**Kick-off: 0.4 kW AC servo motor, 400 V, 90 mm flange**

Our customer builds feed and indexing units for a large packaging-machine manufacturer and has to defend its price every year. It needs a compact servo motor with two turnable cable outlets. We plan 30,000 a year. This is a middle-priced product: cost matters, and hand work must stay low, but ratings and interfaces may not slip when prices are renegotiated.

**Performance**
- 1.27 N m at 3,000 rpm, 3.8 N m peak, 4,000 rpm at most.
- The customer's 400 V drive gives 1.2 A continuously and 3.6 A peak. It tunes reliably up to ten times the rotor's inertia; loads reach 20 kg cm².
- The drive supplies 5 V and reads 2,500 lines per turn with an index. The motor must start without a pole search.
- Shaft load: 400 N radially at the middle of the shaft end and 150 N axially, for 20,000 hours at 3,000 rpm.

**Fixed interfaces**
- 90 mm square flange, spigot 4 mm high; to IEC 60072 FF100 are the spigot's 80 j6 and the four 7 mm holes on a 100 mm circle. M6 screws go in from the motor's side.
- Shaft end 19 k6, 30 mm long up to a 24 mm shoulder, tip 35 mm ahead of the mounting face, 6 x 6 x 25 mm key, M6 end thread.
- M23 power plug and M17 signal plug. Each outlet turns by hand through at least 240 degrees.

**Limits**
- Body at most 170 mm behind the mounting face, not counting turned outlets and plugs.
- Outlets at most 110 mm above the shaft axis.
- At most 4 kg.
- IP65 with plugs mated, in air up to 40 °C, with washdown nearby.
- The feedback device must be replaceable without disturbing the rotor or winding.

**Design reasoning**

## What the ratings ask for

Rated power is 1.27 N m × 314 rad/s = 399 W. The drive's current sets the least torque per ampere: 1.27/1.2 = 1.06 N m/A, and the same at peak (3.8/3.6). The load of 20 kg cm² asks for a rotor of at least 2 kg cm².

The radial load acts 20 mm ahead of the mounting face. With bearing centres 12 and 99.5 mm behind it, the front bearing carries 400 × 119.5/87.5 = 546 N and the rear one 146 N.

## Choices that set the layout

| Question | Chosen | Rejected, and why |
|---|---|---|
| Rotor | 52.5 mm across, 44 mm stack | 44 mm across needs a 63 mm stack for the same torque at equal shear stress in the gap; the body grows to about 173 mm |
| Winding | Twelve coils, each on its own tooth | A distributed winding has end turns of about 20 mm instead of 7. That costs 13 mm at the front, and the turns need lacing |
| Housing | Extruded casing between two cast shields | A cast pot 130 mm deep tapers 1.4 mm a side at 0.6 degrees, with only 2.2 mm of metal between stator bore and corner recess |
| Closing it | Four M5 x 100 screws from front to rear shield | Short screws at each end mean eight tapped holes in the casing; through holes come free with the extrusion |
| Encoder mount | Sheet-metal flexure | A rigid mount forces the shaft's run-out through the encoder's bearings |
| Coil ends | Pins and one circuit board | Splicing 24 ends by hand makes 720,000 a year |

## Torque from twelve teeth and eight poles

Each tooth carries 78 turns, and four coils in series make a phase of 312. With an estimated 0.9 T in the gap, a pole gives 0.637 × 0.9 × 21 mm × 44 mm = 0.53 mWb. Winding and skew factors of 0.866 and 0.966 leave 0.138 Wb a phase. Torque is 1.5 × 4 × 0.138 × 1.414 = 1.17 N m/A, so the motor draws 1.09 A rated and 3.25 A peak, drag aside.

Back-EMF is about 212 V between lines at 3,000 rpm and 283 V at 4,000, which leaves room on a 400 V supply.

Twelve slots and eight poles cog 24 times a turn, or every 15 degrees. Two rows of magnets, turned 7.5 degrees apart, cancel the main part. The key in each core's bore stands 3.75 degrees off a pole. Turning the rear core over gives the skew with one sheet design. Glass tape binds the magnets and leaves 0.5 mm of running gap.

The rotor comes to about 2.5 kg cm²: cores 1.4, magnets 0.7, the rest 0.4.

## Keeping the stator tight in warm aluminium

Phase resistance is 39.6 m × 0.0175/0.196 = 3.5 ohms cold and about 4.6 hot. Copper loss is 3 × 1.09² × 4.6 = 16 W, plus iron loss. I estimate 74 °C at the casing in 40 °C air.

The sheets measure 84.07 to 84.165 mm and the bore is 84 js6, so the fit is 0.059 to 0.176 mm tight. At 74 °C, expansion takes 11.5 × 10⁻⁶ × 84 × 54 = 0.052 mm. The loosest pair is then nearly free, so a nose on the sheets engages a groove in the casing and still carries torque.

Liners stand 3 mm out of the stack to keep wire away from iron. Wedges close the slots, and epoxy fills them and buries the board.

## Bearings, shaft and seal

The front bearing goes on over the 24 mm seal track, so its bore is 25 mm. A 90 N wave spring adds to an outward pull of 150 N. For the 6005, P = 0.56 × 546 + 1.8 × 240 = 740 N. With C = 11.7 kN, life is (11,700/740)³ × 10⁶/(60 × 3,000) = 22,000 hours. A thin 61905, at about 7 kN, would last under 5,000.

The 6005 locates the shaft between collar and snap ring, and a screwed keeper holds its outer ring. The 6202 floats in the rear shield, because aluminium and steel grow differently. An O-ring keeps its outer ring from creeping.

Shaft bending is highest at the 18.4 mm relief by the shoulder: 32 × 400 × 15/(π × 18.4³) = 10 MPa. Even tripled for the notch, that is far under C45's 250 MPa or so in reversed bending. The interfaces set the diameters, not strength.

## Pieces, materials and processes

| Piece | Material | Process, and what it asks |
|---|---|---|
| Front and rear shields | A380 | Die-cast, seats turned; 0.5 mm stock, draft, cored thick places |
| Cover | A380 | Die-cast to size |
| Casing | 6063-T6 | Extruded, sawn; three seats bored in one chucking |
| Shaft | C45 | Turned, milled, ground; reliefs at the shoulders |
| Stator and rotor sheets | M400-50A, 0.5 mm | Stamped, 88 of each |
| End insulators | PBT-GF30 V0 | Moulded; one shape for both ends |
| Slot liners, wedges | PET film | Die-cut; liners folded hot |
| Connection board | FR4 | Etched |
| Bearing keeper | S355 | Stamped, zinc-plated |
| Torque arm | Stainless 301 | Stamped |
| Cover gasket | NBR | Die-cut |
| Labels | PET film | Rating label by laser, others die-cut |

Encoder, connectors, magnets, bearings, seals and screws are bought. Wire, glass tape and resin are bought too, and worked in place.

## Leads, outlets and feedback

Three PTFE phase leads leave the board, lie in a loop in the lead room and rise along the power outlet's swivel axis. The loop takes the twist. The earth lead runs from a lug on the rear shield to a contact that mates first. A 3.5 mm bulkhead separates this room from the encoder's.

The encoder sends pole signals over its normal pairs at power-up, so no search is needed if the drive reads them. Its hub sits on a 1:10 taper.

## Assembly and service

1. Stack the stator, fit liners and insulators, wind, wedge, solder the board and pot.
2. Drop the stator into the casing at 170 °C.
3. Bond the cores to the shaft and the magnets to the cores, band them, then balance and magnetise. Press on the rear bearing and the finished front end, and fit the snap ring through the seal's bore.
4. Insert the rotor, close the rear shield, tighten the body screws and press in the lip seal.
5. Fit the encoder, set its hub to the index with the rotor held on a pole, and trim in the arm's slots.
6. Add connectors, gasket, cover and labels.

To change an encoder, remove the cover, plug, central screw and two arm screws. An M5 screw then jacks the hub off.

## Check against the brief

| Target | Verdict |
|---|---|
| 1.27 and 3.8 N m within drive current | Not shown yet: 1.09 and 3.25 A rest on an estimated 0.9 T and leave out drag; the warm magnets' field and the drag of seal, bearings and iron must be worked out before release; continuous heating, and saturation at peak, to be tested |
| 4,000 rpm | Met on voltage; to be tested |
| Load of 20 kg cm² | Met, eight times the rotor |
| 2,500 lines, no pole search | Lines, index and 5 V met by the encoder; the customer must confirm that its drive reads the pole signals |
| 20,000 hours under load | 22,000 by calculation for the bearings at 3,000 rpm, but only with a 6005 rated at 11.7 kN or more, which not every make reaches, so the parts list names that rating, even if it rules out the cheapest make, since 11.2 kN would give only 19,300 hours; the wave spring's greatest force is still to be checked, since 14 N above its 90 N brings P to 763 N and the life down to 20,000; grease life to be tested |
| FF100 flange | Met, with the 90 mm square; the spigot is 4 mm high and turned to 80 +0.012/−0.007, which is j6; a lower limit of −0.009 would give the lathe 0.021 mm instead of 0.019, but miss j6 by 0.002 mm on the loose side |
| Shaft end | Lengths, key and thread met, though the last 2 mm before the shoulder are a relief of 18.4 mm; k6 met, with grinding limits of 19 +0.015/+0.002; limits 0.0005 mm lower, even about 19.008, would miss it by that much |
| M6 screws from behind | Met with socket screws and 11 mm washers only |
| M23 and M17 outlets, turning 240 degrees | Met, 270, but each makes its full swing only with the other turned aside; the customer must say whether that will do, and room for mated plugs must be worked out |
| 170 mm body | Met, 154.5 |
| 110 mm outlet height | Met, 97 |
| 4 kg | Met by estimate, about 3.3; to be weighed |
| IP65, washdown nearby | To be tested, cleaning agents included |
| Feedback service | Met; the pole setting must be repeated afterwards |
| Middle price, little hand work | Not costed or timed; both are due before release, at 30,000 a year |

Other trade-offs:
- A spanner or 12 mm washer does not fit the corner recesses, which the customer has yet to agree to.
- The signal outlet, turned backward, reaches 173.5 mm behind the face.
- There is no winding sensor, so the drive must calculate the temperature; whether it can is still to be asked.
- The bearings keep only about 7 µm of running clearance when warm, by estimate; the tightest press fit could use it up, so the journals' limits must be checked against the least C3 clearance.

design.py (build123d, millimetres) builds the pieces and their assembly, and ends with product, the parts list, where each made piece names the folder of its shop programs. Its other words: bodies: what moves as one, the first standing still; joins: how the copies of a body hold; joints: a tree, each at 0 in the pose drawn; after: joints that move first; holds_by: the pair that keeps a setting, or hand, or load; flexible: thin and springy; stops: copies that meet at the end of a range; order: each copy with the way it comes from, and how far; show: about six seconds of the product at work; stands: false if it is held, hung or bolted down; mounted: what a wall, door or bench holds; along: threaded on before the wire is fixed; in_place: wound, tied or threaded where it sits; carries: the load of its use; yearly: how many are made in a year; spec: the ratings, loads, sizes and flows of such a product; drives: what moves each axis; tools: tool points with their payload; harnesses: wires and cables with their ends, holds and runs, cut to length; tolerances: datums, sizes and fits that matter, by piece. Part 1 of 2:

FILE: design.py
"""AC servo motor, 0.4 kW, 400 V, with a 90 mm flange and two swivelling connectors.

The shaft lies along Y and points to -Y; y counts from the mounting face.
"""

from functools import cache
from math import cos, pi, radians, sin, tan
from types import SimpleNamespace

from build123d import *


# Body
BODY = 90
CROWN_R = 400  # the four sides are crowned
EAR_R, EAR_T = 3, 10
RECESS_AT, RECESS_R, EDGE_R = 29.6, 5.75, 0.8  # the recessed long corners clear an ISO 4762 M6 head on an ISO 7092 washer
CASING_Y0, CASING_Y1 = 14.5, 81.5
REAR_Y1, LENGTH = 144.5, 154.5
CHANNEL_X, CHANNEL_W, CHANNEL_Y, CHANNEL_RAMP = 43.2, 28, 107, 11  # floor of the channel in each rear flank
TIE_R, TIE_ANGLE, TIE_HOLE = 47.5, 32.5, 5.5  # M5 body screws
TIE_LENGTH, TIE_MOUTH_D, TIE_THREAD_Y, TIE_TAP = 100, 6.2, 94, 13.2
NOTCH_W, NOTCH_Y = 11, 6

# Die castings: machining stock, draft in degrees, corner radius, and the pins that core out the thick places
STOCK = 0.5
DRAFT_OUT, DRAFT_IN, DRAFT_LONG, DRAFT_DEEP = 1.5, 3, 0.6, 1.7
CAST_R, FLOOR_R, CAST_WALL = 1.2, 0.6, 2.5
LOBE_CORE_D, LOBE_CORE_R, LOBE_CORE_ANGLE, LOBE_CORE_DEPTH = 6.5, 46.8, 57.5, 26.5
SIDE_CORE_D, SIDE_CORE_R, SIDE_CORE_ANGLE, SIDE_CORE_DEPTH = 4, 44.2, 21, 12

# Flange: bolt circle, holes and spigot diameter to IEC 60072 FF100
BOLT_CIRCLE, BOLT_HOLE = 100, 7
PILOT_D, PILOT_H = 80, 4
PILOT_LIMITS = [-0.007, 0.012]  # j6
POCKET_R0, POCKET_R1, POCKET_W, POCKET_Y, POCKET_ANGLE = 25, 37, 21, 4.5, 30
SEAL_D, SEAL_W = 35, 6
LEAD_IN = 0.5

# Front bearing 6005, good for 22,000 hours at the permitted shaft loads, and its keeper
FRONT = SimpleNamespace(bore=25, land=32, d=47, w=12, y=6)
BALL_ROW = 0.8
FRONT_HUB_R, FRONT_ROOM_R, SEAL_STOP_D, SEAL_STOP_T, RING_STOP_D = 26.8, 38.7, 32, 1.4, 43
KEEPER_Y, KEEPER_T, KEEPER_NIP = FRONT.y + FRONT.w, 2, 0.16  # the nip outlasts the bearing's width tolerance of 0.12
KEEPER_EAR, KEEPER_EAR_W, KEEPER_R = 36.5, 19, 12
KEEPER_SCREW_R, KEEPER_ANGLE, KEEPER_TAP, BOSS_R = 30, 90, 7.5, 4
M3_CLEAR = 3.4

# Spigots of the shields in the casing, with grooves for 1.5 mm O-rings
FRONT_SEAT_D, REAR_SEAT_D, EXTRUDED_BORE = 83, 85, 82
SPIGOT_L, SPIGOT_PLAY = 4.5, 0.07
CORD, GROOVE_W, GROOVE_DEPTH, GROOVE_LAND = 1.5, 2, 1.2, 1

# Rear bearing 6202, bulkhead and encoder room
REAR = SimpleNamespace(bore=15, land=21.4, d=35, w=11, y=94)
REAR_HUB_R, REAR_HUB_Y, REAR_ROOM_R, REAR_FLOAT = 21.5, 93, 39.7, 0.02
CREEP_RING_Y = REAR.y + REAR.w / 2  # an O-ring in the seat keeps the outer ring from turning, and lets it slide
SPRING_SEAT_Y, BULKHEAD_Y, BULKHEAD_HOLE = 107, 110, 26
WAVE_D0, WAVE_D1, WAVE_T, WAVE_BITE = 28, 34.5, 0.4, 0.2
EARTH_R, EARTH_ANGLE, EARTH_Y, EARTH_TAP, LUG_T, LOCK_T = 32, 0, 98, 8.5, 0.8, 0.5
ROOM_X, ROOM_Z, ROOM_LOBE, ROOM_RIB_Z, ROOM_RIB_W = 39.6, 40.5, 25.5, 36, 5.2
COVER_SCREW_X, COVER_SCREW_Z, COVER_BOSS, COVER_TAP = 39, 24.5, 3.2, 7.5
GASKET_T, GASKET_SQUEEZE, GASKET_WEB = 1.5, 0.3, 3.2  # 50 Shore A
COVER_Y = REAR_Y1 + GASKET_T - GASKET_SQUEEZE
COVER_FLOOR, COVER_LIP, COVER_LIP_T, COVER_PLAY, COVER_SINK_D, COVER_SEAT_Y = 2.5, 3, 1.8, 0.3, 6.7, 151
COVER_PAD_W, COVER_PAD_Z = 35, 45.2

# Shaft end, 19 k6 with a DIN 6885 key and a DIN 332 DS M6 centre
SHAFT_D, SHAFT_TIP, SHAFT_USE = 19, -35, 30
KEY_W, KEY_L, KEY_DEPTH, KEY_ANGLE = 6, 25, 3.5, 30
SHAFT_OVER, KEY_GRIP = 0.008, 0.03  # the middles of k6 and of the keyway's P9
SHAFT_LIMITS = [-0.006, 0.007]  # about 19.008, which makes k6: 19 +0.015/+0.002
END_TAP, END_CENTRE_D = 16, 9.6
TRACK_D = 24  # under the seal; its end is the square shoulder for the hub, 1 mm proud of the spigot
# The rest of the shaft
BEARING_GRIP = 0.006  # the middle of k5
SNAP_D, SNAP_T, SNAP_W, SNAP_GAP, SNAP_GROOVE = 24.4, 1.2, 1.75, 3, 1.3  # SW 25, which has no lugs and so passes the seal's bore
COLLAR_D, NECK_D, STUB_D = 29, 20, 12
CORE_BORE, CORE_PLAY = 24, 0.06  # the punched bores slide on unstrained; a key drives them, and retaining compound holds them
CORE_KEY_W, CORE_KEY_H, CORE_KEYWAY_W, CORE_KEYWAY_DEPTH = 6, 1.3, 6.06, 1.5
RELIEF_W, RELIEF_DEPTH = 2, 0.3
TAPER_D0, TAPER_D1, TAPER_Y0, TAPER_Y1 = 9, 8, 115, 125  # 1:10 encoder taper
TAIL_TAP, TAIL_CENTRE_D = 10, 5.5

# Rotor: eight poles in two rows
POLES, ROW_SKEW = 8, 7.5
SHEET_T, SHEETS, STACK_Y0 = 0.5, 88, 32.5
STACK = SHEETS * SHEET_T
STACK_Y1 = STACK_Y0 + STACK
CORE_FLAT, CORE_RIB, CORE_PIN_R, CORE_PIN_D = 22.5, 0.7, 16.5, 3
MAGNET_W, MAGNET_T, MAGNET_R, MAGNET_PLAY, BAND_T = 16, 3.5, 15, 0.05, 0.25
PUNCH_R = 0.3

# Stator: twelve teeth
TEETH, STATOR_D, STATOR_GRIP, STATOR_BORE = 12, 84, 0.1, 53.5
STATOR_LIMITS = [-0.03, 0.065]  # on the sheets' outside diameter, so that the stack stays tight in the warm casing
NOSE_H, NOSE_D, NOSE_ANGLE, NOSE_PLAY = 0.35, 9.8, 15, 0.1  # a nose in a groove of the casing clocks the stack, and holds it when hot
NOSE_AT = STATOR_D / 2 + NOSE_H - NOSE_D / 2
TOOTH_W, SLOT_X0, SLOT_X1, SLOT_MOUTH, SLOT_R, SLOT_BACK_R = 7, 28, 37, 2.5, 0.5, 12
# Radial slots centre the insulators' pegs however the moulding shrinks. Slots and the die's round pilot holes take turns
# in the yoke behind the teeth, two of each to a phase, so that all phases are alike
PEGS, PEG_R, PEG_HOLE, PEG_SLOT_L, PEG_D, PEG_L = TEETH // 2, 38.5, 1.6, 2, 1.5, 2.5
# Liners and wedges keep the wire 3 mm from the iron along any surface
LINER_T, LINER_OVER, LINER_LIP = 0.2, 3, 2.7
WEDGE_AT, WEDGE_W, WEDGE_T, WEDGE_NOSE = 28.8, 7.5, 0.3, 0.5  # it springs the liner's lips a little, and they hold it
INSULATOR_R, INSULATOR_T, SADDLE_R, CHEEK_H, CHEEK_T = 39.3, 2.2, 1, 9.5, 1.5
SADDLE_T, SADDLE_CORE_L = LINER_OVER + SADDLE_R, 7
POST_X0, POST_X1, POST_W, POST_H, INNER_CHEEK_W, OUTER_CHEEK_W = 26.9, 29.1, 6.8, 7.5, 11, 9
TAB_X, TAB_W, TAB_T, TAB_H, TAB_TEETH = SLOT_X1 + CHEEK_T / 2, 3, 1.2, 3.6, (0, 4, 7)
PIN_D, PIN_L, PIN_DEPTH, PIN_GRIP, PIN_PITCH = 0.8, 7.5, 3, 0.02, 4.4
BARB_D, BARB_L = 0.95, 0.8
PINS = [((POST_X0 + POST_X1) / 2, side * PIN_PITCH / 2) for side in (-1, 1)]  # for a coil's start and end
# 78 turns a tooth, four teeth in series a phase, in star: 3.5 ohms a phase, and 1.2 N m per ampere when hot
WIRE_D, WIRE_PITCH, LAYER_PITCH, TURNS, LAYERS = 0.56, 0.57, 0.51, 13, 6  # 0.5 mm copper under its enamel; the layers nest
COIL_X, WRAP_TURNS = 36.3, 3  # radius of the outermost turn; turns round each pin
COIL_X0, COIL_X1 = COIL_X + (0.5 - TURNS) * WIRE_PITCH, COIL_X + WIRE_PITCH / 2
BOARD_D0, BOARD_D1, BOARD_T, BOARD_ANGLE = 42, 76.6, 1.6, 60
COIL_HOLE, PHASE_HOLE, PHASE_X, PHASE_PITCH, PHASE_ANGLE, TAB_PLAY = 1.2, 1.2, 34.5, 5.5, 3, 0.1
RESIN_R0, RESIN_R1, RESIN_Y0, RESIN_Y1, RESIN_UNDER, LEAD_D = 26.85, 39, 24, 90, 1.5, 1.4
RESIN_EYE_R = REAR.d / 2 + 1
GUARD_R, GUARD_T, GUARD_Y = REAR_HUB_R + 0.6, 1.6, REAR_HUB_Y + 1.5  # a collar of the resin laps the hub, and shuts the lead room off from the shaft

# Encoder and its torque arm
ENCODER_D, ENCODER_Y0, ENCODER_Y1, HUB_D, HUB_Y0, HUB_Y1, DISC_D = 38, 117, 135, 15, 115.5, 129, 30
HUB_COLLAR_D, HUB_COLLAR_BORE, HUB_NOTCH, JACK_THREAD = 11, 7.6, 2, 5
SOCKET_Z, SOCKET_H = 10, 3
ARM_T, ARM_BORE, ARM_SLOT, ARM_PAD, ARM_SLIT, ARM_R = 0.4, 16.5, 4, 3.5, 1.2, 0.5
LEAF_W, LEAF_X, LEAF_Z = 1.2, 17, 19  # width of the leaves, and where they end
ARM_INNER_R, ARM_OUTER_R, ARM_TAP = 15, 24.5, 6.5
ARM_GAP = 0.5  # washers hold the arm off the encoder's face, so that it can flex
ARM_Y = ENCODER_Y0 - ARM_GAP - ARM_T
CLIP_SCREW, CLIP_BORE, CLIP_T, CLIP_W, CLIP_REACH = (8, 25), 3, 0.8, 6.5, 6.5  # P-clip of the encoder's leads

# Angled receptacles, M23 x 1 and M17 x 1; heights count from the seat
POWER = SimpleNamespace(
    x=13, y=96.5, seat=55.5, flange=28, pitch=22.6, screw=3, head=5.6, tap=6, plate=5, block=26, block_h=11, collar=12,
    r=13, spine=14.7, axis=28.5, barrel=22.5, thread=23, nose=20, neck=9.5, bore=7.5, hood_screw=11.3,
    cap=25.4, cap_head=27.6, cap_l=25, pin=2, pin_r=4.5, pins=4, live=3, shroud=7)
FEEDBACK = SimpleNamespace(
    x=-14, y=132, seat=45, flange=25, pitch=19.8, screw=2.5, head=5, tap=6, plate=7, block=25, block_h=14, collar=18,
    r=10.6, spine=12.2, axis=31, barrel=24.5, thread=17, nose=17, neck=7.5, bore=5.5, hood_screw=8.6,
    cap=20, cap_head=22, cap_l=19, pin=1, pin_r=3.8, pins=8, live=8, shroud=0)
FLANGE_R, INSERT_Y, INSERT_L, CUP_L, SWIVEL, SWIVEL_PLAY = 2.5, 20, 11, 1.5, 270, 0.05
SHELL_R, CAP_DIMPLE_D, CAP_DIMPLE_DEPTH, CAP_GATE_D = 0.8, 5, 0.3, 1.2
# Inside them: seal and hook of the hood's seam, polarising key, and the earth contact's lead and spring
SEAM_LAND, SEAM_GROOVE_W, SEAM_SEAL_W, HOOK_W, HOOK_T, HOOK_L, HOOK_PLAY = 0.35, 1.2, 0.8, 4, 1, 3, 0.15
POLAR_KEY_W, POLAR_KEY_H, PIN_OUT, EARTH_LEAD, EARTH_SPRING_W, EARTH_SPRING_T = 2, 1, 7, 2, 1.4, 0.3

FILM_T = 0.1
RATING_W, RATING_L, RATING_Y = 40, 57, 50
ROUND_LABEL_D, ROUND_LABEL_Y = 28, 44
WARNING_SIDE, WARNING_Y, LABEL_R = 28, 130.5, 1.5
NET_T, NET_STRANDS, NET_MESH_L, NET_OPEN = 0.9, 14, 11, 0.74

PITCH = {2.5: 0.45, 3: 0.5, 4: 0.7, 5: 0.8, 6: 1}  # ISO 261 coarse threads


# ---------------------------------------------------------------- planes, outlines and common features

def facing_front(y):
    return Plane.XZ.offset(-y)


def facing_rear(y):
    return Plane((0, y, 0), x_dir=(1, 0, 0), z_dir=(0, 1, 0))


def polar(r, angle):
    return r * cos(radians(angle)), r * sin(radians(angle))


def on_circle(r, count, start=0):
    return [polar(r, start + 360 * k / count) for k in range(count)]


def swung(corner, angle):
    """A corner (x, y) or (x, y, radius) turned about the origin."""
    c, s = polar(1, angle)
    return (corner[0] * c - corner[1] * s, corner[0] * s + corner[1] * c, *corner[2:])


def lean(depth, angle):
    return depth * tan(radians(angle))


def from_front(y, spots):
    return [Pos(x, 0, z) * facing_front(y).location for x, z in spots]


def from_rear(y, spots):
    return [Pos(x, 0, z) * facing_rear(y).location for x, z in spots]


def flange_screws(c):
    return [(c.x + i * c.pitch / 2, c.y + j * c.pitch / 2) for i, j in ((-1, -1), (1, -1), (1, 1), (-1, 1))]


def contacts(c):
    return on_circle(c.pin_r, c.pins, 180 / c.pins)


BOLTS = on_circle(BOLT_CIRCLE / 2, 4, 45)
TIES = on_circle(TIE_R, 4, TIE_ANGLE)
LOBE_CORES = on_circle(LOBE_CORE_R, 4, LOBE_CORE_ANGLE)
SIDE_CORES = on_circle(SIDE_CORE_R, 4, SIDE_CORE_ANGLE) + on_circle(SIDE_CORE_R, 4, -SIDE_CORE_ANGLE)
KEEPER_SCREWS = on_circle(KEEPER_SCREW_R, 3, KEEPER_ANGLE)
ARM_SCREWS = on_circle(ARM_OUTER_R, 2)
BULKHEAD_BOSSES = [*ARM_SCREWS, CLIP_SCREW]
ENCODER_SCREWS = on_circle(ARM_INNER_R, 2, 90)
COVER_SCREWS = [(i * COVER_SCREW_X, j * COVER_SCREW_Z) for i, j in ((1, 1), (-1, 1), (-1, -1), (1, -1))]
EARTH = polar(EARTH_R, EARTH_ANGLE)


def rounding(before, corner, after):
    """Start, middle and end of the arc that rounds a corner (x, y, radius); a sharp corner is one point."""
    at = Vector(corner[:2])
    if len(corner) == 2:
        return [at]
    back, on = ((Vector(p[:2]) - at).normalized() for p in (before, after))
    half, radius = radians(back.get_angle(on)) / 2, corner[2]
    return [at + back * radius / tan(half), at + (back + on).normalized() * radius * (1 / sin(half) - 1), at + on * radius / tan(half)]


def outline(*corners):
    """A sketch through corners (x, y) or (x, y, radius). Revolved about Y, x is the radius."""
    if sum(a[0] * b[1] - a[1] * b[0] for a, b in zip(corners, corners[1:] + corners[:1])) < 0:
        corners = corners[::-1]
    turns = [rounding(corners[k - 2], corners[k - 1], corners[k]) for k in range(len(corners))]
    edges = []
    for last, turn in zip(turns, turns[1:] + turns[:1]):
        edges.append(Edge.make_line(last[-1], turn[0]))
        if len(turn) == 3:
            edges.append(Edge.make_three_point_arc(*turn))
    return Sketch([Face(Wire(edges))])


def drill_depth(d, depth):
    return depth + 2 * PITCH[d]


@cache
def tapped(d, depth):
    """A blind tapped hole from z = 0 down."""
    core, floor = (d - PITCH[d]) / 2, drill_depth(d, depth)
    with BuildPart() as hole:
        revolve(Plane.XZ * outline((0, 0), (d / 2, 0), (d / 2, -depth), (core, -depth), (core, -floor), (0, -floor - lean(core, 20))), Axis.Z)
    return hole.part


@cache
def peg(r, length, draft=DRAFT_IN):
    """A drafted boss or core pin from z = 0 up."""
    with BuildPart() as cone:
        Cone(r, r - lean(length, draft), length, align=(Align.CENTER, Align.CENTER, Align.MIN))
    return cone.part


def core(mouth, depth, draft=DRAFT_IN):
    """The steel that forms a hollow of a casting from z = 0 up, rounded at its floor."""
    with BuildPart() as steel:
        extrude(mouth, depth, taper=draft)
        fillet(steel.edges().group_by(Axis.Z)[-1], FLOOR_R)
    return steel.part


def flange_outline(inset=0):
    with BuildSketch() as sketch:
        Rectangle(2 * BODY, 2 * BODY)
        for place in PolarLocations(CROWN_R - BODY / 2, 4).local_locations:
            with Locations(place):
                Circle(CROWN_R - inset, mode=Mode.INTERSECT)
        fillet(sketch.vertices(), EAR_R - inset)
    return sketch.sketch


def body_outline(inset=0):
    side = BODY - 2 * (RECESS_AT - inset)
    with BuildSketch() as sketch:
        add(flange_outline(inset))
        with GridLocations(BODY, BODY, 2, 2):
            RectangleRounded(side, side, RECESS_R + inset, mode=Mode.SUBTRACT)
        fillet(sketch.vertices().sort_by_distance((0, 0, 0))[-8:], EDGE_R)
    return sketch.sketch


def rear_inset(y):
    """How far draft has drawn the outside of the rear shield in at y."""
    return lean(y - CASING_Y1, DRAFT_LONG)


def channel_floor(y):
    return CHANNEL_X - lean(y - CHANNEL_Y, DRAFT_LONG)


def channel_section(floor):
    half, rise = CHANNEL_W / 2, 3
    return outline((floor, -half), (floor + rise, -half - 1.5 * rise), (floor + rise, half + 1.5 * rise), (floor, half))


def channels(rows):
    """The channels of both flanks, through rows (y, x of the floor)."""
    with BuildPart() as cut:
        loft([facing_front(y) * channel_section(floor) for y, floor in rows], ruled=True)
        mirror(about=Plane.YZ)
    return cut.part


def room_outline(inset=0):
    """The encoder room: it follows the outside, and leaves metal round the screws of cover and feedback connector."""
    x, z, lobe = ROOM_X - inset, ROOM_Z - inset, ROOM_LOBE - inset
    boss_x, boss_z = COVER_SCREW_X - COVER_BOSS - inset, COVER_SCREW_Z - COVER_BOSS - inset
    inner, outer = FEEDBACK.x + FEEDBACK.pitch / 2, FEEDBACK.x - FEEDBACK.pitch / 2
    half, low = ROOM_RIB_W / 2 + inset, ROOM_RIB_Z - inset
    right = [(x, boss_z, 2), (boss_x, boss_z, 1.5), (boss_x, lobe, 2), (lobe, lobe, 6), (lobe, z, 4.5)]
    left = [(-a, b, r) for a, b, r in reversed(right)]
    ribs = [(inner + half, z, 2), (inner + half, low, 2), (inner - half, low, 2), (inner - half, z, 2), (outer + half, z, 2), (outer + half, low, 2), (-lobe, low, 2)]
    return outline(*right, *ribs, *left[1:], *[(-a, -b, r) for a, b, r in right + left])


def spigot_groove(seat_d, y0):
    """The O-ring groove of a spigot, from y0 back."""
    r = seat_d / 2
    return outline((r - GROOVE_DEPTH, y0), (r, y0), (r, y0 + GROOVE_W), (r - GROOVE_DEPTH, y0 + GROOVE_W))


# ---------------------------------------------------------------- housing

# Turned faces as (radius, y), each in the order in which it is cut
OUTSIDE = 62
FRONT_SPIGOT_R, REAR_SPIGOT_R = (FRONT_SEAT_D - SPIGOT_PLAY) / 2, (REAR_SEAT_D - SPIGOT_PLAY) / 2
FRONT_SPIGOT_Y, REAR_SPIGOT_Y = CASING_Y0 + SPIGOT_L, CASING_Y1 - SPIGOT_L
FRONT_GROOVE_Y, REAR_GROOVE_Y = CASING_Y0 + GROOVE_LAND, CASING_Y1 - GROOVE_LAND - GROOVE_W
HUB_FACE_Y, SEAL_Y1, RELIEF_Y = KEEPER_Y - KEEPER_NIP, SEAL_W - PILOT_H, SEAL_W - PILOT_H + SEAL_STOP_T
MOUNTING_FACE = [(PILOT_D / 2 - LEAD_IN, -PILOT_H), (PILOT_D / 2, LEAD_IN - PILOT_H), (PILOT_D / 2, 0), (OUTSIDE, 0)]
SEAL_BORE = [(SEAL_D / 2 + LEAD_IN, -PILOT_H), (SEAL_D / 2, LEAD_IN - PILOT_H), (SEAL_D / 2, SEAL_Y1), (SEAL_STOP_D / 2 - 0.6, SEAL_Y1)]
FRONT_JOINT = [(FRONT_SPIGOT_R - 0.4, FRONT_SPIGOT_Y), (FRONT_SPIGOT_R, FRONT_SPIGOT_Y - 0.4), (FRONT_SPIGOT_R, CASING_Y0), (OUTSIDE, CASING_Y0)]
FRONT_BORE = [(FRONT.d / 2 + LEAD_IN, HUB_FACE_Y), (FRONT.d / 2, HUB_FACE_Y - LEAD_IN), (FRONT.d / 2, FRONT.y), (RING_STOP_D / 2 - 1, FRONT.y)]
REAR_JOINT = [(REAR_SPIGOT_R - 0.4, REAR_SPIGOT_Y), (REAR_SPIGOT_R, REAR_SPIGOT_Y + 0.4), (REAR_SPIGOT_R, CASING_Y1), (OUTSIDE, CASING_Y1)]
REAR_SEAT_R, CREEP_GROOVE_R = (REAR.d + REAR_FLOAT) / 2, REAR.d / 2 + 0.85 * CORD
REAR_BORE = [(REAR_SEAT_R + LEAD_IN, REAR_HUB_Y), (REAR_SEAT_R, REAR_HUB_Y + LEAD_IN), (REAR_SEAT_R, SPRING_SEAT_Y), (BULKHEAD_HOLE / 2 - 1, SPRING_SEAT_Y)]
CASING_BORE = [(REAR_SEAT_D / 2 + LEAD_IN, CASING_Y1), (REAR_SEAT_D / 2, CASING_Y1 - 0.9), (REAR_SEAT_D / 2, STACK_Y1), (STATOR_D / 2, STACK_Y1 - 1),
               (STATOR_D / 2, STACK_Y0), (FRONT_SEAT_D / 2, STACK_Y0), (FRONT_SEAT_D / 2, CASING_Y0 + 0.9), (FRONT_SEAT_D / 2 + LEAD_IN, CASING_Y0)]


def pocket_outline(grow=0):
    with BuildSketch() as sketch:
        Circle(POCKET_R1 + grow)
        Circle(POCKET_R0 - grow, mode=Mode.SUBTRACT)
        Rectangle(BODY, POCKET_W + 2 * grow, align=(Align.MIN, Align.CENTER), mode=Mode.INTERSECT)
        fillet(sketch.vertices(), CAST_R)
    return sketch.sketch


def notch_outline():
    """Round the head of a body screw, and open to the side."""
    x, y = polar(TIE_R, -TIE_ANGLE)
    with BuildSketch() as sketch:
        SlotCenterPoint((x + NOTCH_W, y), (x, y), NOTCH_W)
    return sketch.sketch


@cache
def front_shield_casting():
    nose, hub_y, slope = -PILOT_H, HUB_FACE_Y + STOCK, lean(FRONT_SPIGOT_Y, 2.3)
    pilot, spigot = PILOT_D / 2 + STOCK, FRONT_SEAT_D / 2 + STOCK
    seal, stop, seat = SEAL_D / 2 - STOCK, SEAL_STOP_D / 2, FRONT.d / 2 - STOCK
    pocket, notch = core(pocket_outline(), POCKET_Y - nose), core(notch_outline(), NOTCH_Y + STOCK)
    with BuildPart() as shield:
        loft([facing_front(EAR_T) * flange_outline(), facing_front(-STOCK) * flange_outline(lean(EAR_T + STOCK, DRAFT_OUT))], ruled=True)
        loft([facing_front(EAR_T) * body_outline(), facing_front(CASING_Y0 + STOCK) * body_outline(0.2)], ruled=True)
        revolve(outline((0, nose), (pilot - 0.1, nose), (pilot + 0.1, 0), (spigot + 0.1, CASING_Y0), (spigot - 0.1, FRONT_SPIGOT_Y), (0, FRONT_SPIGOT_Y)), Axis.Y)
        # The room round the bearing's hub, and the cored bore
        revolve(outline((0, nose), (seal + 0.2, nose), (seal - 0.2, SEAL_Y1 - STOCK), (stop - 0.1, SEAL_Y1 - STOCK), (stop + 0.1, RELIEF_Y),
                        (RING_STOP_D / 2 - 0.1, RELIEF_Y), (RING_STOP_D / 2, FRONT.y + 0.25),
                        (seat - 0.35, FRONT.y + 0.25), (seat + 0.25, hub_y), (FRONT_HUB_R, hub_y), (FRONT_HUB_R + slope, 0, CAST_R),
                        (FRONT_ROOM_R - slope, 0, CAST_R), (FRONT_ROOM_R, FRONT_SPIGOT_Y), (0, FRONT_SPIGOT_Y)), Axis.Y, mode=Mode.SUBTRACT)
        with BuildSketch(facing_front(0)):  # walls behind the pockets
            with PolarLocations((POCKET_R0 + FRONT_ROOM_R) / 2, 3, POCKET_ANGLE):
                Rectangle(FRONT_ROOM_R - POCKET_R0 + 3, POCKET_W + 2 * CAST_WALL)
        extrude(amount=-POCKET_Y - CAST_WALL, taper=DRAFT_IN)
        with BuildSketch(facing_front(0)):  # bosses for the keeper
            with PolarLocations(KEEPER_SCREW_R - 1, 3, KEEPER_ANGLE):
                RectangleRounded(2 * BOSS_R + 2, 2 * BOSS_R, 3)
        extrude(amount=-hub_y, taper=2.3)
        with Locations(facing_rear(nose)), PolarLocations(0, 3, -POCKET_ANGLE):
            add(pocket, mode=Mode.SUBTRACT)
        with Locations(facing_rear(-STOCK)), PolarLocations(0, 4):
            add(notch, mode=Mode.SUBTRACT)
        with Locations(*from_rear(-STOCK, BOLTS)):
            add(peg(BOLT_HOLE / 2 - 0.25, EAR_T + STOCK), mode=Mode.SUBTRACT)
        with Locations(*from_front(CASING_Y0 + STOCK, TIES)):
            add(peg(TIE_HOLE / 2 - 0.25, CASING_Y0 + STOCK - NOTCH_Y), mode=Mode.SUBTRACT)
        with Locations(*from_front(CASING_Y0 + STOCK, LOBE_CORES)):
            add(peg(LOBE_CORE_D / 2, SIDE_CORE_DEPTH), mode=Mode.SUBTRACT)
        with Locations(*from_front(CASING_Y0 + STOCK, SIDE_CORES)):
            add(peg(SIDE_CORE_D / 2, SIDE_CORE_DEPTH), mode=Mode.SUBTRACT)
    return shield.part


def make_front_shield():
    ahead, behind, rim = -2 * PILOT_H, FRONT_SPIGOT_Y + 1, KEEPER_SCREW_R + BOSS_R + 1
    with BuildPart() as shield:
        add(front_shield_casting())
        revolve(outline(*MOUNTING_FACE, (OUTSIDE, ahead), (0, ahead), (0, SEAL_Y1), *SEAL_BORE[::-1]), Axis.Y, mode=Mode.SUBTRACT)
        revolve(outline(*FRONT_JOINT, (OUTSIDE, behind)), Axis.Y, mode=Mode.SUBTRACT)
        revolve(outline(*FRONT_BORE, (0, FRONT.y), (0, behind), (rim, behind), (rim, HUB_FACE_Y)), Axis.Y, mode=Mode.SUBTRACT)
        revolve(spigot_groove(FRONT_SEAT_D, FRONT_GROOVE_Y), Axis.Y, mode=Mode.SUBTRACT)
        with Locations(*from_front(0, BOLTS)):
            Hole(BOLT_HOLE / 2)
        with Locations(*from_front(0, TIES)):
            Hole(TIE_HOLE / 2)
        with Locations(*from_rear(HUB_FACE_Y, KEEPER_SCREWS)):
            add(tapped(3, KEEPER_TAP), mode=Mode.SUBTRACT)
    return shield.part


def casing_profile():
    with BuildSketch() as sketch:
        add(body_outline())
        Circle(EXTRUDED_BORE / 2, mode=Mode.SUBTRACT)
        with Locations(*TIES, *on_circle(TIE_R, 4, -TIE_ANGLE)):
            Circle(TIE_HOLE / 2, mode=Mode.SUBTRACT)
    return sketch.sketch


def make_casing():
    with BuildPart() as casing:
        extrude(facing_front(CASING_Y1) * casing_profile(), CASING_Y1 - CASING_Y0)
        revolve(outline(*CASING_BORE, (0, CASING_Y0), (0, CASING_Y1)), Axis.Y, mode=Mode.SUBTRACT)
        with BuildSketch(facing_front(STACK_Y1)):
            with PolarLocations(NOSE_AT, 1, NOSE_ANGLE):
                Circle(NOSE_D / 2 + NOSE_PLAY)
        extrude(amount=STACK, mode=Mode.SUBTRACT)
    return casing.part


def lead_way(c):
    """The cored hole under a connector."""
    return Pos(c.x, c.y, c.seat + STOCK) * Rot(X=180) * peg(c.neck - 0.5, c.seat - 31, 2.2)


@cache
def rear_shield_casting():
    y0, y1, hub_y, wall_y = CASING_Y1 - STOCK, REAR_Y1 + STOCK, REAR_HUB_Y - STOCK, SPRING_SEAT_Y - STOCK
    spigot, seat = REAR_SEAT_D / 2 + STOCK, REAR.d / 2 - STOCK
    with BuildPart() as shield:
        loft([facing_front(y) * body_outline(rear_inset(y)) for y in (y0, y1)], ruled=True)
        add(channels([(CHANNEL_Y - CHANNEL_RAMP, BODY / 2), (CHANNEL_Y, CHANNEL_X), (y1, channel_floor(y1))]), mode=Mode.SUBTRACT)
        with Locations(facing_front(y0)):
            add(peg(spigot + 0.1, y0 - REAR_SPIGOT_Y))
        for c in POWER, FEEDBACK:  # pedestal and pad
            with BuildSketch(Plane.XY.offset(ROOM_Z + 1)):
                foot = lean(c.seat - ROOM_Z - 1, DRAFT_OUT)
                with Locations((c.x, c.y)):
                    RectangleRounded(c.flange + 2 * foot, c.flange + 2 * foot, FLANGE_R + foot)
            extrude(amount=c.seat + STOCK - ROOM_Z - 1, taper=DRAFT_OUT)
            if c is POWER:  # blend at the pedestal's foot
                top = shield.faces().sort_by_distance((0, y1 - 1, BODY / 2))[0]
                fillet(top.inner_wires()[0].edges(), FLOOR_R)
        # The lead room with the bearing's hub, and the encoder room behind the bulkhead
        revolve(outline((0, REAR_SPIGOT_Y), (REAR_ROOM_R, REAR_SPIGOT_Y), (REAR_ROOM_R - lean(wall_y - REAR_SPIGOT_Y, DRAFT_DEEP), wall_y, CAST_R),
                        (REAR_HUB_R + 0.6, wall_y, CAST_R), (REAR_HUB_R, hub_y), (seat + 0.25, hub_y), (seat - 0.35, wall_y),
                        (BULKHEAD_HOLE / 2 + 0.3, wall_y), (BULKHEAD_HOLE / 2, BULKHEAD_Y), (0, BULKHEAD_Y)), Axis.Y, mode=Mode.SUBTRACT)
        add(facing_front(y1) * core(room_outline(), y1 - BULKHEAD_Y, DRAFT_DEEP), mode=Mode.SUBTRACT)
        with BuildSketch(facing_front(wall_y + 1)):  # earth boss
            with PolarLocations(EARTH_R + 2.5, 1, EARTH_ANGLE):
                RectangleRounded(2 * BOSS_R + 6, 2 * BOSS_R + 1, 3)
        extrude(amount=wall_y + 1 - EARTH_Y, taper=DRAFT_IN)
        with Locations(*from_rear(BULKHEAD_Y, BULKHEAD_BOSSES)):
            add(peg(BOSS_R, ARM_Y + STOCK - BULKHEAD_Y))
        with Locations(*from_rear(y0, LOBE_CORES)):
            add(peg(LOBE_CORE_D / 2, LOBE_CORE_DEPTH, 2), mode=Mode.SUBTRACT)
        with Locations(*from_rear(y0, TIES)):
            add(peg(TIE_MOUTH_D / 2, TIE_THREAD_Y - y0, DRAFT_DEEP), mode=Mode.SUBTRACT)
        with Locations(*from_rear(TIE_THREAD_Y, TIES)):
            add(peg(1.9, 11), mode=Mode.SUBTRACT)
        add([lead_way(POWER), lead_way(FEEDBACK)], mode=Mode.SUBTRACT)
    return shield.part


def make_rear_shield():
    ahead, rim = REAR_SPIGOT_Y - 1, REAR_HUB_R + 1
    with BuildPart() as shield:
        add(rear_shield_casting())
        revolve(outline(*REAR_JOINT, (OUTSIDE, ahead)), Axis.Y, mode=Mode.SUBTRACT)
        revolve(outline(*REAR_BORE, (0, SPRING_SEAT_Y), (0, ahead), (rim, ahead), (rim, REAR_HUB_Y)), Axis.Y, mode=Mode.SUBTRACT)
        revolve(spigot_groove(REAR_SEAT_D, REAR_GROOVE_Y), Axis.Y, mode=Mode.SUBTRACT)
        with Locations(facing_rear(CREEP_RING_Y)):
            Cylinder(CREEP_GROOVE_R, GROOVE_W, mode=Mode.SUBTRACT)
        split(bisect_by=facing_front(REAR_Y1))
        with BuildSketch(facing_front(ARM_Y)):
            with Locations(*BULKHEAD_BOSSES):
                Circle(BOSS_R)
        extrude(amount=-2 * STOCK, mode=Mode.SUBTRACT)
        for c in POWER, FEEDBACK:
            with BuildSketch(Plane.XY.offset(c.seat)):
                with Locations((c.x, c.y)):
                    Rectangle(c.flange + 1, c.flange + 1)
            extrude(amount=2 * STOCK, mode=Mode.SUBTRACT)
            with Locations(*[(x, y, c.seat) for x, y in flange_screws(c)]):
                add(tapped(c.screw, c.tap), mode=Mode.SUBTRACT)
        for places, d, depth in ((from_front(TIE_THREAD_Y, TIES), 5, TIE_TAP), (from_front(EARTH_Y, [EARTH]), 4, EARTH_TAP),
                                 (from_rear(ARM_Y, BULKHEAD_BOSSES), 3, ARM_TAP), (from_rear(REAR_Y1, COVER_SCREWS), 3, COVER_TAP)):
            with Locations(*places):
                add(tapped(d, depth), mode=Mode.SUBTRACT)
    return shield.part


def cover_corners(grow=0):
    """The four corners that lie outward of the cover's screws."""
    side = 10
    with BuildSketch() as sketch:
        with GridLocations(2 * (COVER_SCREW_X - grow) + side, 2 * (COVER_SCREW_Z - grow) + side, 2, 2):
            Rectangle(side, side)
    return sketch.sketch


def make_cover():
    beyond_screws = cover_corners()
    start, end = rear_inset(REAR_Y1) - 0.2, rear_inset(REAR_Y1) + 0.05
    floor, lip_y, hollow = channel_floor(REAR_Y1), COVER_Y - COVER_LIP, COVER_PLAY + COVER_LIP_T
    with BuildPart() as cover:
        loft([facing_front(COVER_Y) * body_outline(start), facing_front(LENGTH) * body_outline(end)], ruled=True)
        add(channels([(COVER_Y, floor + 0.2), (LENGTH, floor - 0.05)]), mode=Mode.SUBTRACT)
        with BuildSketch(facing_front(COVER_Y)):  # the flat pad on top
            with Locations((0, COVER_PAD_Z)):
                Trapezoid(COVER_PAD_W + 6, 3, 45, align=(Align.CENTER, Align.MAX))
        extrude(amount=COVER_Y - LENGTH, taper=DRAFT_OUT)
        # Locating lip, hollow and sunk screw seats
        loft([facing_front(COVER_Y) * room_outline(COVER_PLAY), facing_front(lip_y) * room_outline(COVER_PLAY + 0.3)], ruled=True)
        add(facing_front(lip_y) * core(room_outline(hollow), LENGTH - COVER_FLOOR - lip_y).mirror(Plane.XY), mode=Mode.SUBTRACT)
        with BuildSketch(facing_front(COVER_Y)):  # feet beside the screws, which set the gasket's squeeze
            add(body_outline(start + COVER_PLAY))
            add(beyond_screws, mode=Mode.INTERSECT)
            with Locations(*COVER_SCREWS):
                Circle(M3_CLEAR / 2 + 0.1, mode=Mode.SUBTRACT)
        extrude(amount=COVER_Y - REAR_Y1)
        with Locations(*from_front(LENGTH, COVER_SCREWS)):
            add(peg(COVER_SINK_D / 2, LENGTH - COVER_SEAT_Y, 5), mode=Mode.SUBTRACT)
        with Locations(*from_front(COVER_SEAT_Y, COVER_SCREWS)):
            add(peg(M3_CLEAR / 2 + 0.25, COVER_SEAT_Y - COVER_Y), mode=Mode.SUBTRACT)
    return cover.part


def gasket_outline():
    with BuildSketch() as sketch:
        add(body_outline(rear_inset(REAR_Y1) - 0.2))
        with PolarLocations(0, 2):
            add(channel_section(ROOM_X + GASKET_WEB), mode=Mode.SUBTRACT)
        add(room_outline(), mode=Mode.SUBTRACT)
        add(cover_corners(2 * COVER_PLAY), mode=Mode.SUBTRACT)
        with Locations(*COVER_SCREWS):
            Circle(M3_CLEAR / 2, mode=Mode.SUBTRACT)
    return sketch.sketch


def make_cover_gasket():
    with BuildPart() as gasket:
        extrude(gasket_outline(), GASKET_T)
    return gasket.part


def keeper_corners():
    """A triangle with blunt ears."""
    return [swung((KEEPER_EAR, side * KEEPER_EAR_W / 2, KEEPER_R), angle - KEEPER_ANGLE) for angle in (0, 120, 240) for side in (-1, 1)]


def make_bearing_keeper():
    with BuildPart() as keeper:
        with BuildSketch():
            add(outline(*keeper_corners()))
            Circle(RING_STOP_D / 2, mode=Mode.SUBTRACT)
            with PolarLocations(KEEPER_SCREW_R, 3, -KEEPER_ANGLE):
                Circle(M3_CLEAR / 2, mode=Mode.SUBTRACT)
        extrude(amount=KEEPER_T)
    return keeper.part


# ---------------------------------------------------------------- rotor

SHAFT_END_R = (SHAFT_D + SHAFT_OVER) / 2
FRONT_JOURNAL_R, REAR_JOURNAL_R = (FRONT.bore + BEARING_GRIP) / 2, (REAR.bore + BEARING_GRIP) / 2
CORE_SEAT_R, STEP_Y, JOURNAL_END = (CORE_BORE - CORE_PLAY) / 2, SHAFT_TIP + SHAFT_USE, REAR.y + REAR.w + 1
# The shaft's outline as (radius, y), from each end to the collar
SHAFT_FRONT = [(SHAFT_END_R - 0.8, SHAFT_TIP), (SHAFT_END_R, SHAFT_TIP + 0.8), (SHAFT_END_R, STEP_Y), (TRACK_D / 2 - LEAD_IN, STEP_Y), (TRACK_D / 2, STEP_Y + 1),
               (TRACK_D / 2, SEAL_Y1), (FRONT_JOURNAL_R, SEAL_Y1 + 1), (FRONT_JOURNAL_R, KEEPER_Y),
               (COLLAR_D / 2 - 0.3, KEEPER_Y), (COLLAR_D / 2, KEEPER_Y + 0.3), (COLLAR_D / 2, STACK_Y0)]
SHAFT_REAR = [(TAPER_D1 / 2, TAPER_Y1), (TAPER_D0 / 2, TAPER_Y0), (TAPER_D0 / 2, TAPER_Y0 - RELIEF_W), (STUB_D / 2, TAPER_Y0 - RELIEF_W - 1.5),
              (STUB_D / 2, JOURNAL_END), (REAR_JOURNAL_R - LEAD_IN, JOURNAL_END), (REAR_JOURNAL_R, JOURNAL_END - 1), (REAR_JOURNAL_R, REAR.y),
              (NECK_D / 2 - 0.3, REAR.y), (NECK_D / 2, REAR.y - 0.3), (NECK_D / 2, STACK_Y1 + 2), (CORE_SEAT_R - LEAD_IN, STACK_Y1 + 2),
              (CORE_SEAT_R, STACK_Y1 + 0.5), (CORE_SEAT_R, STACK_Y0)]
# Snap ring groove and reliefs as (radius, y from, width)
SHAFT_GROOVES = [(SHAFT_D / 2 - RELIEF_DEPTH, STEP_Y - RELIEF_W, RELIEF_W),
                 (SNAP_D / 2, FRONT.y - SNAP_GROOVE, SNAP_GROOVE), (FRONT.bore / 2 - RELIEF_DEPTH, KEEPER_Y - RELIEF_W, RELIEF_W),
                 (CORE_BORE / 2 - RELIEF_DEPTH, STACK_Y0, RELIEF_W), (REAR.bore / 2 - RELIEF_DEPTH, REAR.y, RELIEF_W)]


def key_outline(width):
    """DIN 6885 form AB: square at the shaft's tip, round at the other end."""
    with BuildSketch() as sketch:
        with Locations((0, SHAFT_TIP)):
            SlotOverall(2 * KEY_L, width, rotation=90)
            Rectangle(2 * KEY_W, 2 * KEY_L, align=(Align.CENTER, Align.MAX), mode=Mode.SUBTRACT)
    return Plane.XY.offset(SHAFT_D / 2 - KEY_DEPTH) * sketch.sketch


def make_shaft():
    with BuildPart() as shaft:
        revolve(outline((0, SHAFT_TIP), *SHAFT_FRONT, *SHAFT_REAR[::-1], (0, TAPER_Y1)), Axis.Y)
        for r, y, width in SHAFT_GROOVES:
            revolve(outline((r, y), (r + 1, y), (r + 1, y + width), (r, y + width)), Axis.Y, mode=Mode.SUBTRACT)
        extrude(key_outline(KEY_W - KEY_GRIP), KEY_W, mode=Mode.SUBTRACT)
        with BuildSketch(Plane.XY.offset(CORE_BORE / 2 - CORE_KEYWAY_DEPTH)):  # keyway of the cores, open to the rear
            with Locations((0, STACK_Y0 + STACK / 2 + 1)):
                SlotCenterToCenter(STACK + 2, CORE_KEYWAY_W, rotation=90)
        extrude(amount=KEY_W, mode=Mode.SUBTRACT)
        for end, d, depth, centre in (facing_front(SHAFT_TIP), 6, END_TAP, END_CENTRE_D), (facing_rear(TAPER_Y1), 4, TAIL_TAP, TAIL_CENTRE_D):
            with Locations(end):
                add(tapped(d, depth), mode=Mode.SUBTRACT)
                Cone(0, centre / 2, lean(centre / 2, 60), align=(Align.CENTER, Align.CENTER, Align.MAX), mode=Mode.SUBTRACT)
    return shaft.part


def rotor_corners():
    """An octagon with a rib at each corner, which places the magnets."""
    half, top = MAGNET_W / 2 + MAGNET_PLAY, CORE_FLAT + CORE_RIB
    pole = [(top, -half, PUNCH_R), (CORE_FLAT, -half, PUNCH_R), (CORE_FLAT, half, PUNCH_R), (top, half, PUNCH_R)]
    return [swung(corner, 360 * k / POLES) for k in range(POLES) for corner in pole]


def core_bore():
    """Its key stands half the skew off a pole: the rear core is turned over, and that sets the skew of the two rows."""
    with BuildSketch() as sketch:
        Circle(CORE_BORE / 2)
        with PolarLocations(CORE_BORE / 2, 1, ROW_SKEW / 2 - 90):
            RectangleRounded(2 * CORE_KEY_H, CORE_KEY_W, PUNCH_R, mode=Mode.SUBTRACT)
    return sketch.sketch


def make_rotor_lamination():
    with BuildPart() as sheet:
        with BuildSketch():
            add(outline(*rotor_corners()))
            add(core_bore(), mode=Mode.SUBTRACT)
            with PolarLocations(CORE_PIN_R, 4):  # for the stacking pins
                Circle(CORE_PIN_D / 2, mode=Mode.SUBTRACT)
        extrude(amount=SHEET_T)
    return sheet.part


def make_magnet():
    """Loaf-shaped, for a nearly sinusoidal field."""
    with BuildPart() as magnet:
        with BuildSketch() as section:
            with Locations((CORE_FLAT, 0)):
                Rectangle(2 * MAGNET_T, MAGNET_W, align=(Align.MIN, Align.CENTER))
            with Locations((CORE_FLAT + MAGNET_T - MAGNET_R, 0)):
                Circle(MAGNET_R, mode=Mode.INTERSECT)
            chamfer(section.vertices().sort_by(Axis.X)[:2], PUNCH_R)
        extrude(amount=STACK / 2)
    return magnet.part


def make_rotor_band():
    """Glass tape, taut from crown to crown of one row of magnets."""
    flat = (CORE_FLAT + MAGNET_T - MAGNET_R) * cos(pi / POLES) + MAGNET_R
    with BuildPart() as band:
        for grow, mode in (BAND_T, Mode.ADD), (0, Mode.SUBTRACT):
            with BuildSketch() as section:
                RegularPolygon(flat + grow, POLES, major_radius=False)
                fillet(section.vertices(), MAGNET_R + grow)
            extrude(amount=STACK / 2, mode=mode)
    return band.part


# ---------------------------------------------------------------- stator

TOOTH_ANGLE = 360 / TEETH
STATOR_PILOTS = on_circle(PEG_R, PEGS, TOOTH_ANGLE)


def slot_corners(mouth, inset=0):
    """The slot after the tooth on +x, drawn in by inset; mouth: its first corners, which are mirrored to be its last."""
    side = [*mouth, (SLOT_X0 + inset, TOOTH_W / 2 + inset, SLOT_R - inset), (SLOT_X1 - inset, TOOTH_W / 2 + inset, SLOT_R - inset)]
    back = (SLOT_X1 - inset, lean(SLOT_X1 - inset, TOOTH_ANGLE / 2), SLOT_BACK_R - inset)
    return [*side, back, *[swung((x, -y, *r), TOOTH_ANGLE) for x, y, *r in reversed(side)]]


def slot_backs(inset=0):
    return outline(*[(*p, SLOT_BACK_R - inset) for p in on_circle((SLOT_X1 - inset) / cos(pi / TEETH), TEETH, TOOTH_ANGLE / 2)])


def slot_punch():
    edge = [(x, lean(x, TOOTH_ANGLE / 2) - SLOT_MOUTH / 2 / cos(pi / TEETH)) for x in (SLOT_X0 - 3, SLOT_X0)]
    return slot_corners([edge[0], (*edge[1], PUNCH_R)])


def liner_corners(inset):
    return slot_corners([(SLOT_X0 + inset, TOOTH_W / 2 + LINER_LIP)], inset)


@cache
def stator_outline():
    with BuildSketch() as sketch:
        Circle((STATOR_D + STATOR_GRIP) / 2)
        with PolarLocations(NOSE_AT, 1, BOARD_ANGLE - NOSE_ANGLE, rotate=False):
            Circle(NOSE_D / 2)
        Circle(STATOR_BORE / 2, mode=Mode.SUBTRACT)
        with PolarLocations(0, TEETH):
            add(outline(*slot_punch()), mode=Mode.SUBTRACT)
        with PolarLocations(PEG_R, PEGS):
            SlotOverall(PEG_SLOT_L, PEG_HOLE, mode=Mode.SUBTRACT)
        with Locations(*STATOR_PILOTS):
            Circle(PEG_HOLE / 2, mode=Mode.SUBTRACT)
    return sketch.sketch


def make_stator_lamination():
    with BuildPart() as sheet:
        extrude(stator_outline(), SHEET_T)
    return sheet.part


@cache
def make_slot_liner():
    with BuildPart() as liner:
        extrude(Plane.XY.offset(-LINER_OVER) * outline(*liner_corners(0), *liner_corners(LINER_T)[::-1]), STACK + 2 * LINER_OVER, dir=(0, 0, 1))
    return liner.part


def wedge_outline():
    with BuildSketch() as sketch:
        RectangleRounded(WEDGE_W, STACK + 2 * LINER_OVER, WEDGE_NOSE)
    return sketch.sketch


@cache
def make_slot_wedge():
    """Pushed in between the liner's lips and the finished coils, it closes the slot's mouth."""
    with BuildPart() as wedge:
        extrude(wedge_outline(), WEDGE_T)
    return wedge.part


def saddle_core():
    """The hollow under a saddle."""
    with BuildPart() as hollow:
        with BuildSketch():
            with Locations(((COIL_X0 + COIL_X1) / 2, 0)):
                RectangleRounded(SADDLE_CORE_L, TOOTH_W - 2 * CHEEK_T, FLOOR_R)
        extrude(amount=SADDLE_T - CHEEK_T, taper=DRAFT_IN)
    return hollow.part


@cache
def make_end_insulator():
    """A saddle, two cheeks and a post with two pin holes for each coil; pegs place it on the stack, and three tabs lead the board onto the pins."""
    with BuildPart() as bobbin:
        with BuildSketch(Plane.YZ.offset(POST_X0 + 0.5)) as saddle:
            Rectangle(TOOTH_W, SADDLE_T, align=(Align.CENTER, Align.MIN))
            fillet(saddle.vertices().sort_by(Axis.Y)[-2:], SADDLE_R)
        extrude(amount=SLOT_X1 - POST_X0)
        for x1, width in (SLOT_X0, INNER_CHEEK_W), (POST_X1, POST_W):
            with BuildSketch():
                with Locations(((POST_X0 + x1) / 2, 0)):
                    RectangleRounded(x1 - POST_X0, width, 0.4)
            extrude(amount=POST_H, taper=DRAFT_LONG)
        with BuildSketch(Plane.XY.offset(INSULATOR_T)):
            with Locations((TAB_X, 0)):
                Rectangle(CHEEK_T, OUTER_CHEEK_W)
        extrude(amount=CHEEK_H - INSULATOR_T, taper=1)
        add(saddle_core(), mode=Mode.SUBTRACT)
        with Locations(*[(x, y, POST_H) for x, y in PINS]):
            Hole((PIN_D - PIN_GRIP) / 2, PIN_DEPTH)
    with BuildPart() as insulator:
        with BuildSketch():
            Circle(INSULATOR_R)
            add(slot_backs(), mode=Mode.SUBTRACT)
        extrude(amount=INSULATOR_T)
        with PolarLocations(0, TEETH):
            add(bobbin.part)
        with BuildSketch(Plane.XY.offset(CHEEK_H)):
            with Locations(*[Rot(Z=k * TOOTH_ANGLE) * Pos(TAB_X, 0) for k in TAB_TEETH]):
                Rectangle(TAB_T, TAB_W)
        extrude(amount=TAB_H, taper=3)
        with Locations(Rot(X=180)), PolarLocations(PEG_R, PEGS):
            add(peg(PEG_D / 2, PEG_L))
    return insulator.part


def make_terminal_pin():
    with BuildPart() as pin:
        Cylinder(PIN_D / 2, PIN_L, align=(Align.CENTER, Align.CENTER, Align.MIN))
        chamfer(pin.edges().filter_by(GeomType.CIRCLE), 0.25)
        with Locations((0, 0, PIN_DEPTH / 2)):  # the barb bites into the post
            Cone(PIN_D / 2, BARB_D / 2, BARB_L)
    return pin.part


def coil_section(grow=0):
    """The winding seen along its tooth."""
    wide, long, build = TOOTH_W + 2 * LINER_T, STACK + 2 * SADDLE_T, (LAYERS - 1) * LAYER_PITCH + WIRE_D + grow
    with BuildSketch() as sketch:
        with Locations((0, STACK / 2)):
            RectangleRounded(wide + 2 * build, long + 2 * build, SADDLE_R + build)
            if not grow:
                RectangleRounded(wide, long, SADDLE_R, mode=Mode.SUBTRACT)
    return sketch.sketch


@cache
def coil_ends():
    """Both ends of the wire, each wrapped round its pin and led down to the first turn."""
    tails = [(POST_X1 + WIRE_D / 2, y) for _, y in PINS]
    with BuildPart() as ends:
        with BuildSketch(Plane.XY.offset(STACK + POST_H)):
            with Locations(*PINS):
                Circle(PIN_D / 2 + WIRE_D)
        extrude(amount=WRAP_TURNS * WIRE_D)
        with BuildSketch(Plane.XY.offset(STACK + POST_H)):
            with Locations(*tails):
                Rectangle(2 * WIRE_D, WIRE_D, align=(Align.MAX, Align.CENTER))
                Circle(WIRE_D / 2)
        extrude(amount=WIRE_D)
        with BuildSketch(Plane.XY.offset(STACK + POST_H)):
            with Locations(*tails):
                Circle(WIRE_D / 2)
        extrude(amount=-2 * WIRE_D)
    return ends.part


def make_coil():
    with BuildPart() as coil:
        turn = extrude(Plane.YZ.offset(COIL_X1) * coil_section(), -WIRE_PITCH)
        chamfer([edge for face in turn.faces().filter_by(Axis.X) for edge in face.outer_wire().edges()], WIRE_D / 3)
        with Locations(*[(-k * WIRE_PITCH, 0) for k in range(1, TURNS)]):
            add(coil.part)
        add(coil_ends())
        with Locations(*[(x, y, STACK + POST_H) for x, y in PINS]):
            Hole(PIN_D / 2)
    return coil.part

def coil_holes():
    return [swung(end, k * TOOTH_ANGLE) for k in range(TEETH) for end in PINS]


PHASE_HOLES = [swung((PHASE_X, k * PHASE_PITCH), PHASE_ANGLE) for k in (-1, 0, 1)]
# Places on the stack
INSULATOR_PLACES = [Rot(X=180), Pos(Z=STACK)]
WEDGE_PLACES = [Rot(Z=(k + 0.5) * TOOTH_ANGLE) * Pos(Z=STACK / 2) * Plane.YZ.offset(WEDGE_AT).location for k in range(TEETH)]
PIN_PLACES = [Pos(x, y, STACK + POST_H - PIN_DEPTH) for x, y in coil_holes()]


def board_outline():
    with BuildSketch() as sketch:
        Circle(BOARD_D1 / 2)
        Circle(BOARD_D0 / 2, mode=Mode.SUBTRACT)
        with Locations(*[Rot(Z=k * TOOTH_ANGLE) * Pos(SLOT_X1 - TAB_PLAY, 0) for k in TAB_TEETH]):
            RectangleRounded(4, TAB_W + 2 * TAB_PLAY, 0.55, align=(Align.MIN, Align.CENTER), mode=Mode.SUBTRACT)
    return sketch.sketch


def make_connection_board():
    with BuildPart() as board:
        extrude(board_outline(), BOARD_T)
        with Locations(*coil_holes()):
            Hole(COIL_HOLE / 2)
        with Locations(*PHASE_HOLES):
            Hole(PHASE_HOLE / 2)
    return board.part


def make_potting():
    """Resin, cast under vacuum round a mandrel: it fills the slots, and buries end turns, pins, the whole board and the roots of the leads."""
    front, back, guard, under = RESIN_Y0 - STACK_Y0, RESIN_Y1 - STACK_Y0, GUARD_Y - STACK_Y0, STACK + CHEEK_H - RESIN_UNDER
    with BuildPart() as tooth:
        extrude(Plane.YZ.offset(COIL_X0) * coil_section(0.01), COIL_X1 - COIL_X0)
        add(coil_ends())
        with BuildSketch(Plane.XY.offset(STACK + POST_H - PIN_DEPTH)):
            with Locations(*PINS):
                Circle(COIL_HOLE / 2)
        extrude(amount=PIN_L)
    with BuildPart() as resin:
        revolve(Plane.XZ * outline((RESIN_R0, front), (RESIN_R1, front), (RESIN_R1, back), (GUARD_R + GUARD_T + 0.2, back), (GUARD_R + GUARD_T, guard),
                                   (GUARD_R, guard), (GUARD_R - 0.2, back), (RESIN_EYE_R, back), (RESIN_EYE_R, under), (RESIN_R0, under)), Axis.Z)
        extrude(stator_outline(), STACK, mode=Mode.SUBTRACT)
        with BuildSketch():
            with PolarLocations(PEG_R, TEETH):
                Circle(PEG_HOLE)
        extrude(amount=STACK, mode=Mode.SUBTRACT)
        with PolarLocations(0, TEETH):
            add(make_slot_liner(), mode=Mode.SUBTRACT)
            add(tooth.part, mode=Mode.SUBTRACT)
        with Locations(*WEDGE_PLACES):
            add(make_slot_wedge(), mode=Mode.SUBTRACT)
        with Locations(*INSULATOR_PLACES):
            add(make_end_insulator(), mode=Mode.SUBTRACT)
        extrude(Plane.XY.offset(STACK + CHEEK_H) * board_outline(), BOARD_T, mode=Mode.SUBTRACT)
        with Locations(*[(x, y, back) for x, y in PHASE_HOLES]):
            Hole(LEAD_D / 2, back - STACK - CHEEK_H)
    return resin.part


# ---------------------------------------------------------------- encoder

def arm_corners():
    x, z, half, ear = ARM_OUTER_R, ARM_INNER_R, LEAF_W / 2, ARM_PAD + ARM_SLOT / 2
    quarter = [(x + ARM_PAD, ear, 2), (x + half, ear, ARM_R), (x + half, LEAF_Z + ARM_PAD, 2), (LEAF_X, LEAF_Z + ARM_PAD, 2),
               (LEAF_X, z + half, ARM_R), (ARM_PAD, z + half, ARM_R), (ARM_PAD, z + ARM_PAD, 2)]
    upper = quarter + [(-a, b, r) for a, b, r in reversed(quarter)]
    return upper + [swung(corner, 180) for corner in upper]


def arm_slits():
    """Each frees a screw's pad and the two leaves that it hangs on."""
    slits = []
    for r, pad, end, angle in (ARM_OUTER_R, ARM_PAD + ARM_SLOT / 2, LEAF_Z, 0), (ARM_INNER_R, ARM_PAD, LEAF_X, 90):
        leaf, back = r - LEAF_W / 2, r - ARM_PAD
        side = [(back, pad, 2), (leaf, pad, ARM_R), (leaf, end, ARM_R), (leaf - ARM_SLIT, end, ARM_R),
                (leaf - ARM_SLIT, pad + leaf - back, 2), (back - ARM_SLIT, pad, 2)]
        both = side + [(a, -b, radius) for a, b, radius in reversed(side)]
        slits += [[swung(corner, angle + turn) for corner in both] for turn in (0, 180)]
    return slits


def make_torque_arm():
    """A cross flexure: the shield's pads hang on upright leaves, the encoder's on level ones.

    It gives 190 N/mm across the shaft either way and 4 N/mm along it, and holds 1,900 N m/rad round it, so that
    0.035 mm of play and run-out put 7 N on the encoder's bearings. The slots trim the commutation by 5 degrees each way.
    """
    with BuildPart() as arm:
        with BuildSketch():
            add(outline(*arm_corners()))
            for slit in arm_slits():
                add(outline(*slit), mode=Mode.SUBTRACT)
            Circle(ARM_BORE / 2, mode=Mode.SUBTRACT)
            with Locations(*ENCODER_SCREWS):
                Circle(M3_CLEAR / 2, mode=Mode.SUBTRACT)
            with Locations(*ARM_SCREWS):
                SlotCenterToCenter(ARM_SLOT, M3_CLEAR, rotation=90, mode=Mode.SUBTRACT)
        extrude(amount=ARM_T)
    return arm.part


def make_encoder_body():
    r, bore, room, floor = ENCODER_D / 2, HUB_D / 2 + 0.03, DISC_D / 2 + 1.5, ENCODER_Y0 + 9
    eye = HUB_COLLAR_D / 2 + 0.2
    with BuildPart() as body:
        revolve(outline((bore, ENCODER_Y0), (r, ENCODER_Y0), (r, floor), (r - 0.5, floor), (r - 0.5, ENCODER_Y1, 1), (eye, ENCODER_Y1),
                        (eye, HUB_Y1 + 0.05), (room, HUB_Y1 + 0.05), (room, floor), (bore + 2, floor), (bore + 2, floor + 0.95), (bore, floor + 0.95)), Axis.Y)
        with Locations(*from_front(ENCODER_Y0, ENCODER_SCREWS)):
            add(tapped(3, ARM_TAP), mode=Mode.SUBTRACT)
        with BuildSketch(facing_front(ENCODER_Y1 + SOCKET_H)):  # keyed JST PH socket, 8 ways
            with Locations((0, SOCKET_Z)):
                Rectangle(19.4, 6.2)
        extrude(amount=SOCKET_H)
        with BuildSketch(facing_front(ENCODER_Y1 + SOCKET_H)):
            with Locations((0, SOCKET_Z)):
                Rectangle(18, 4.7)
                Rectangle(12, 3.5, align=(Align.CENTER, Align.MIN))
        extrude(amount=4.6, mode=Mode.SUBTRACT)
    return body.part
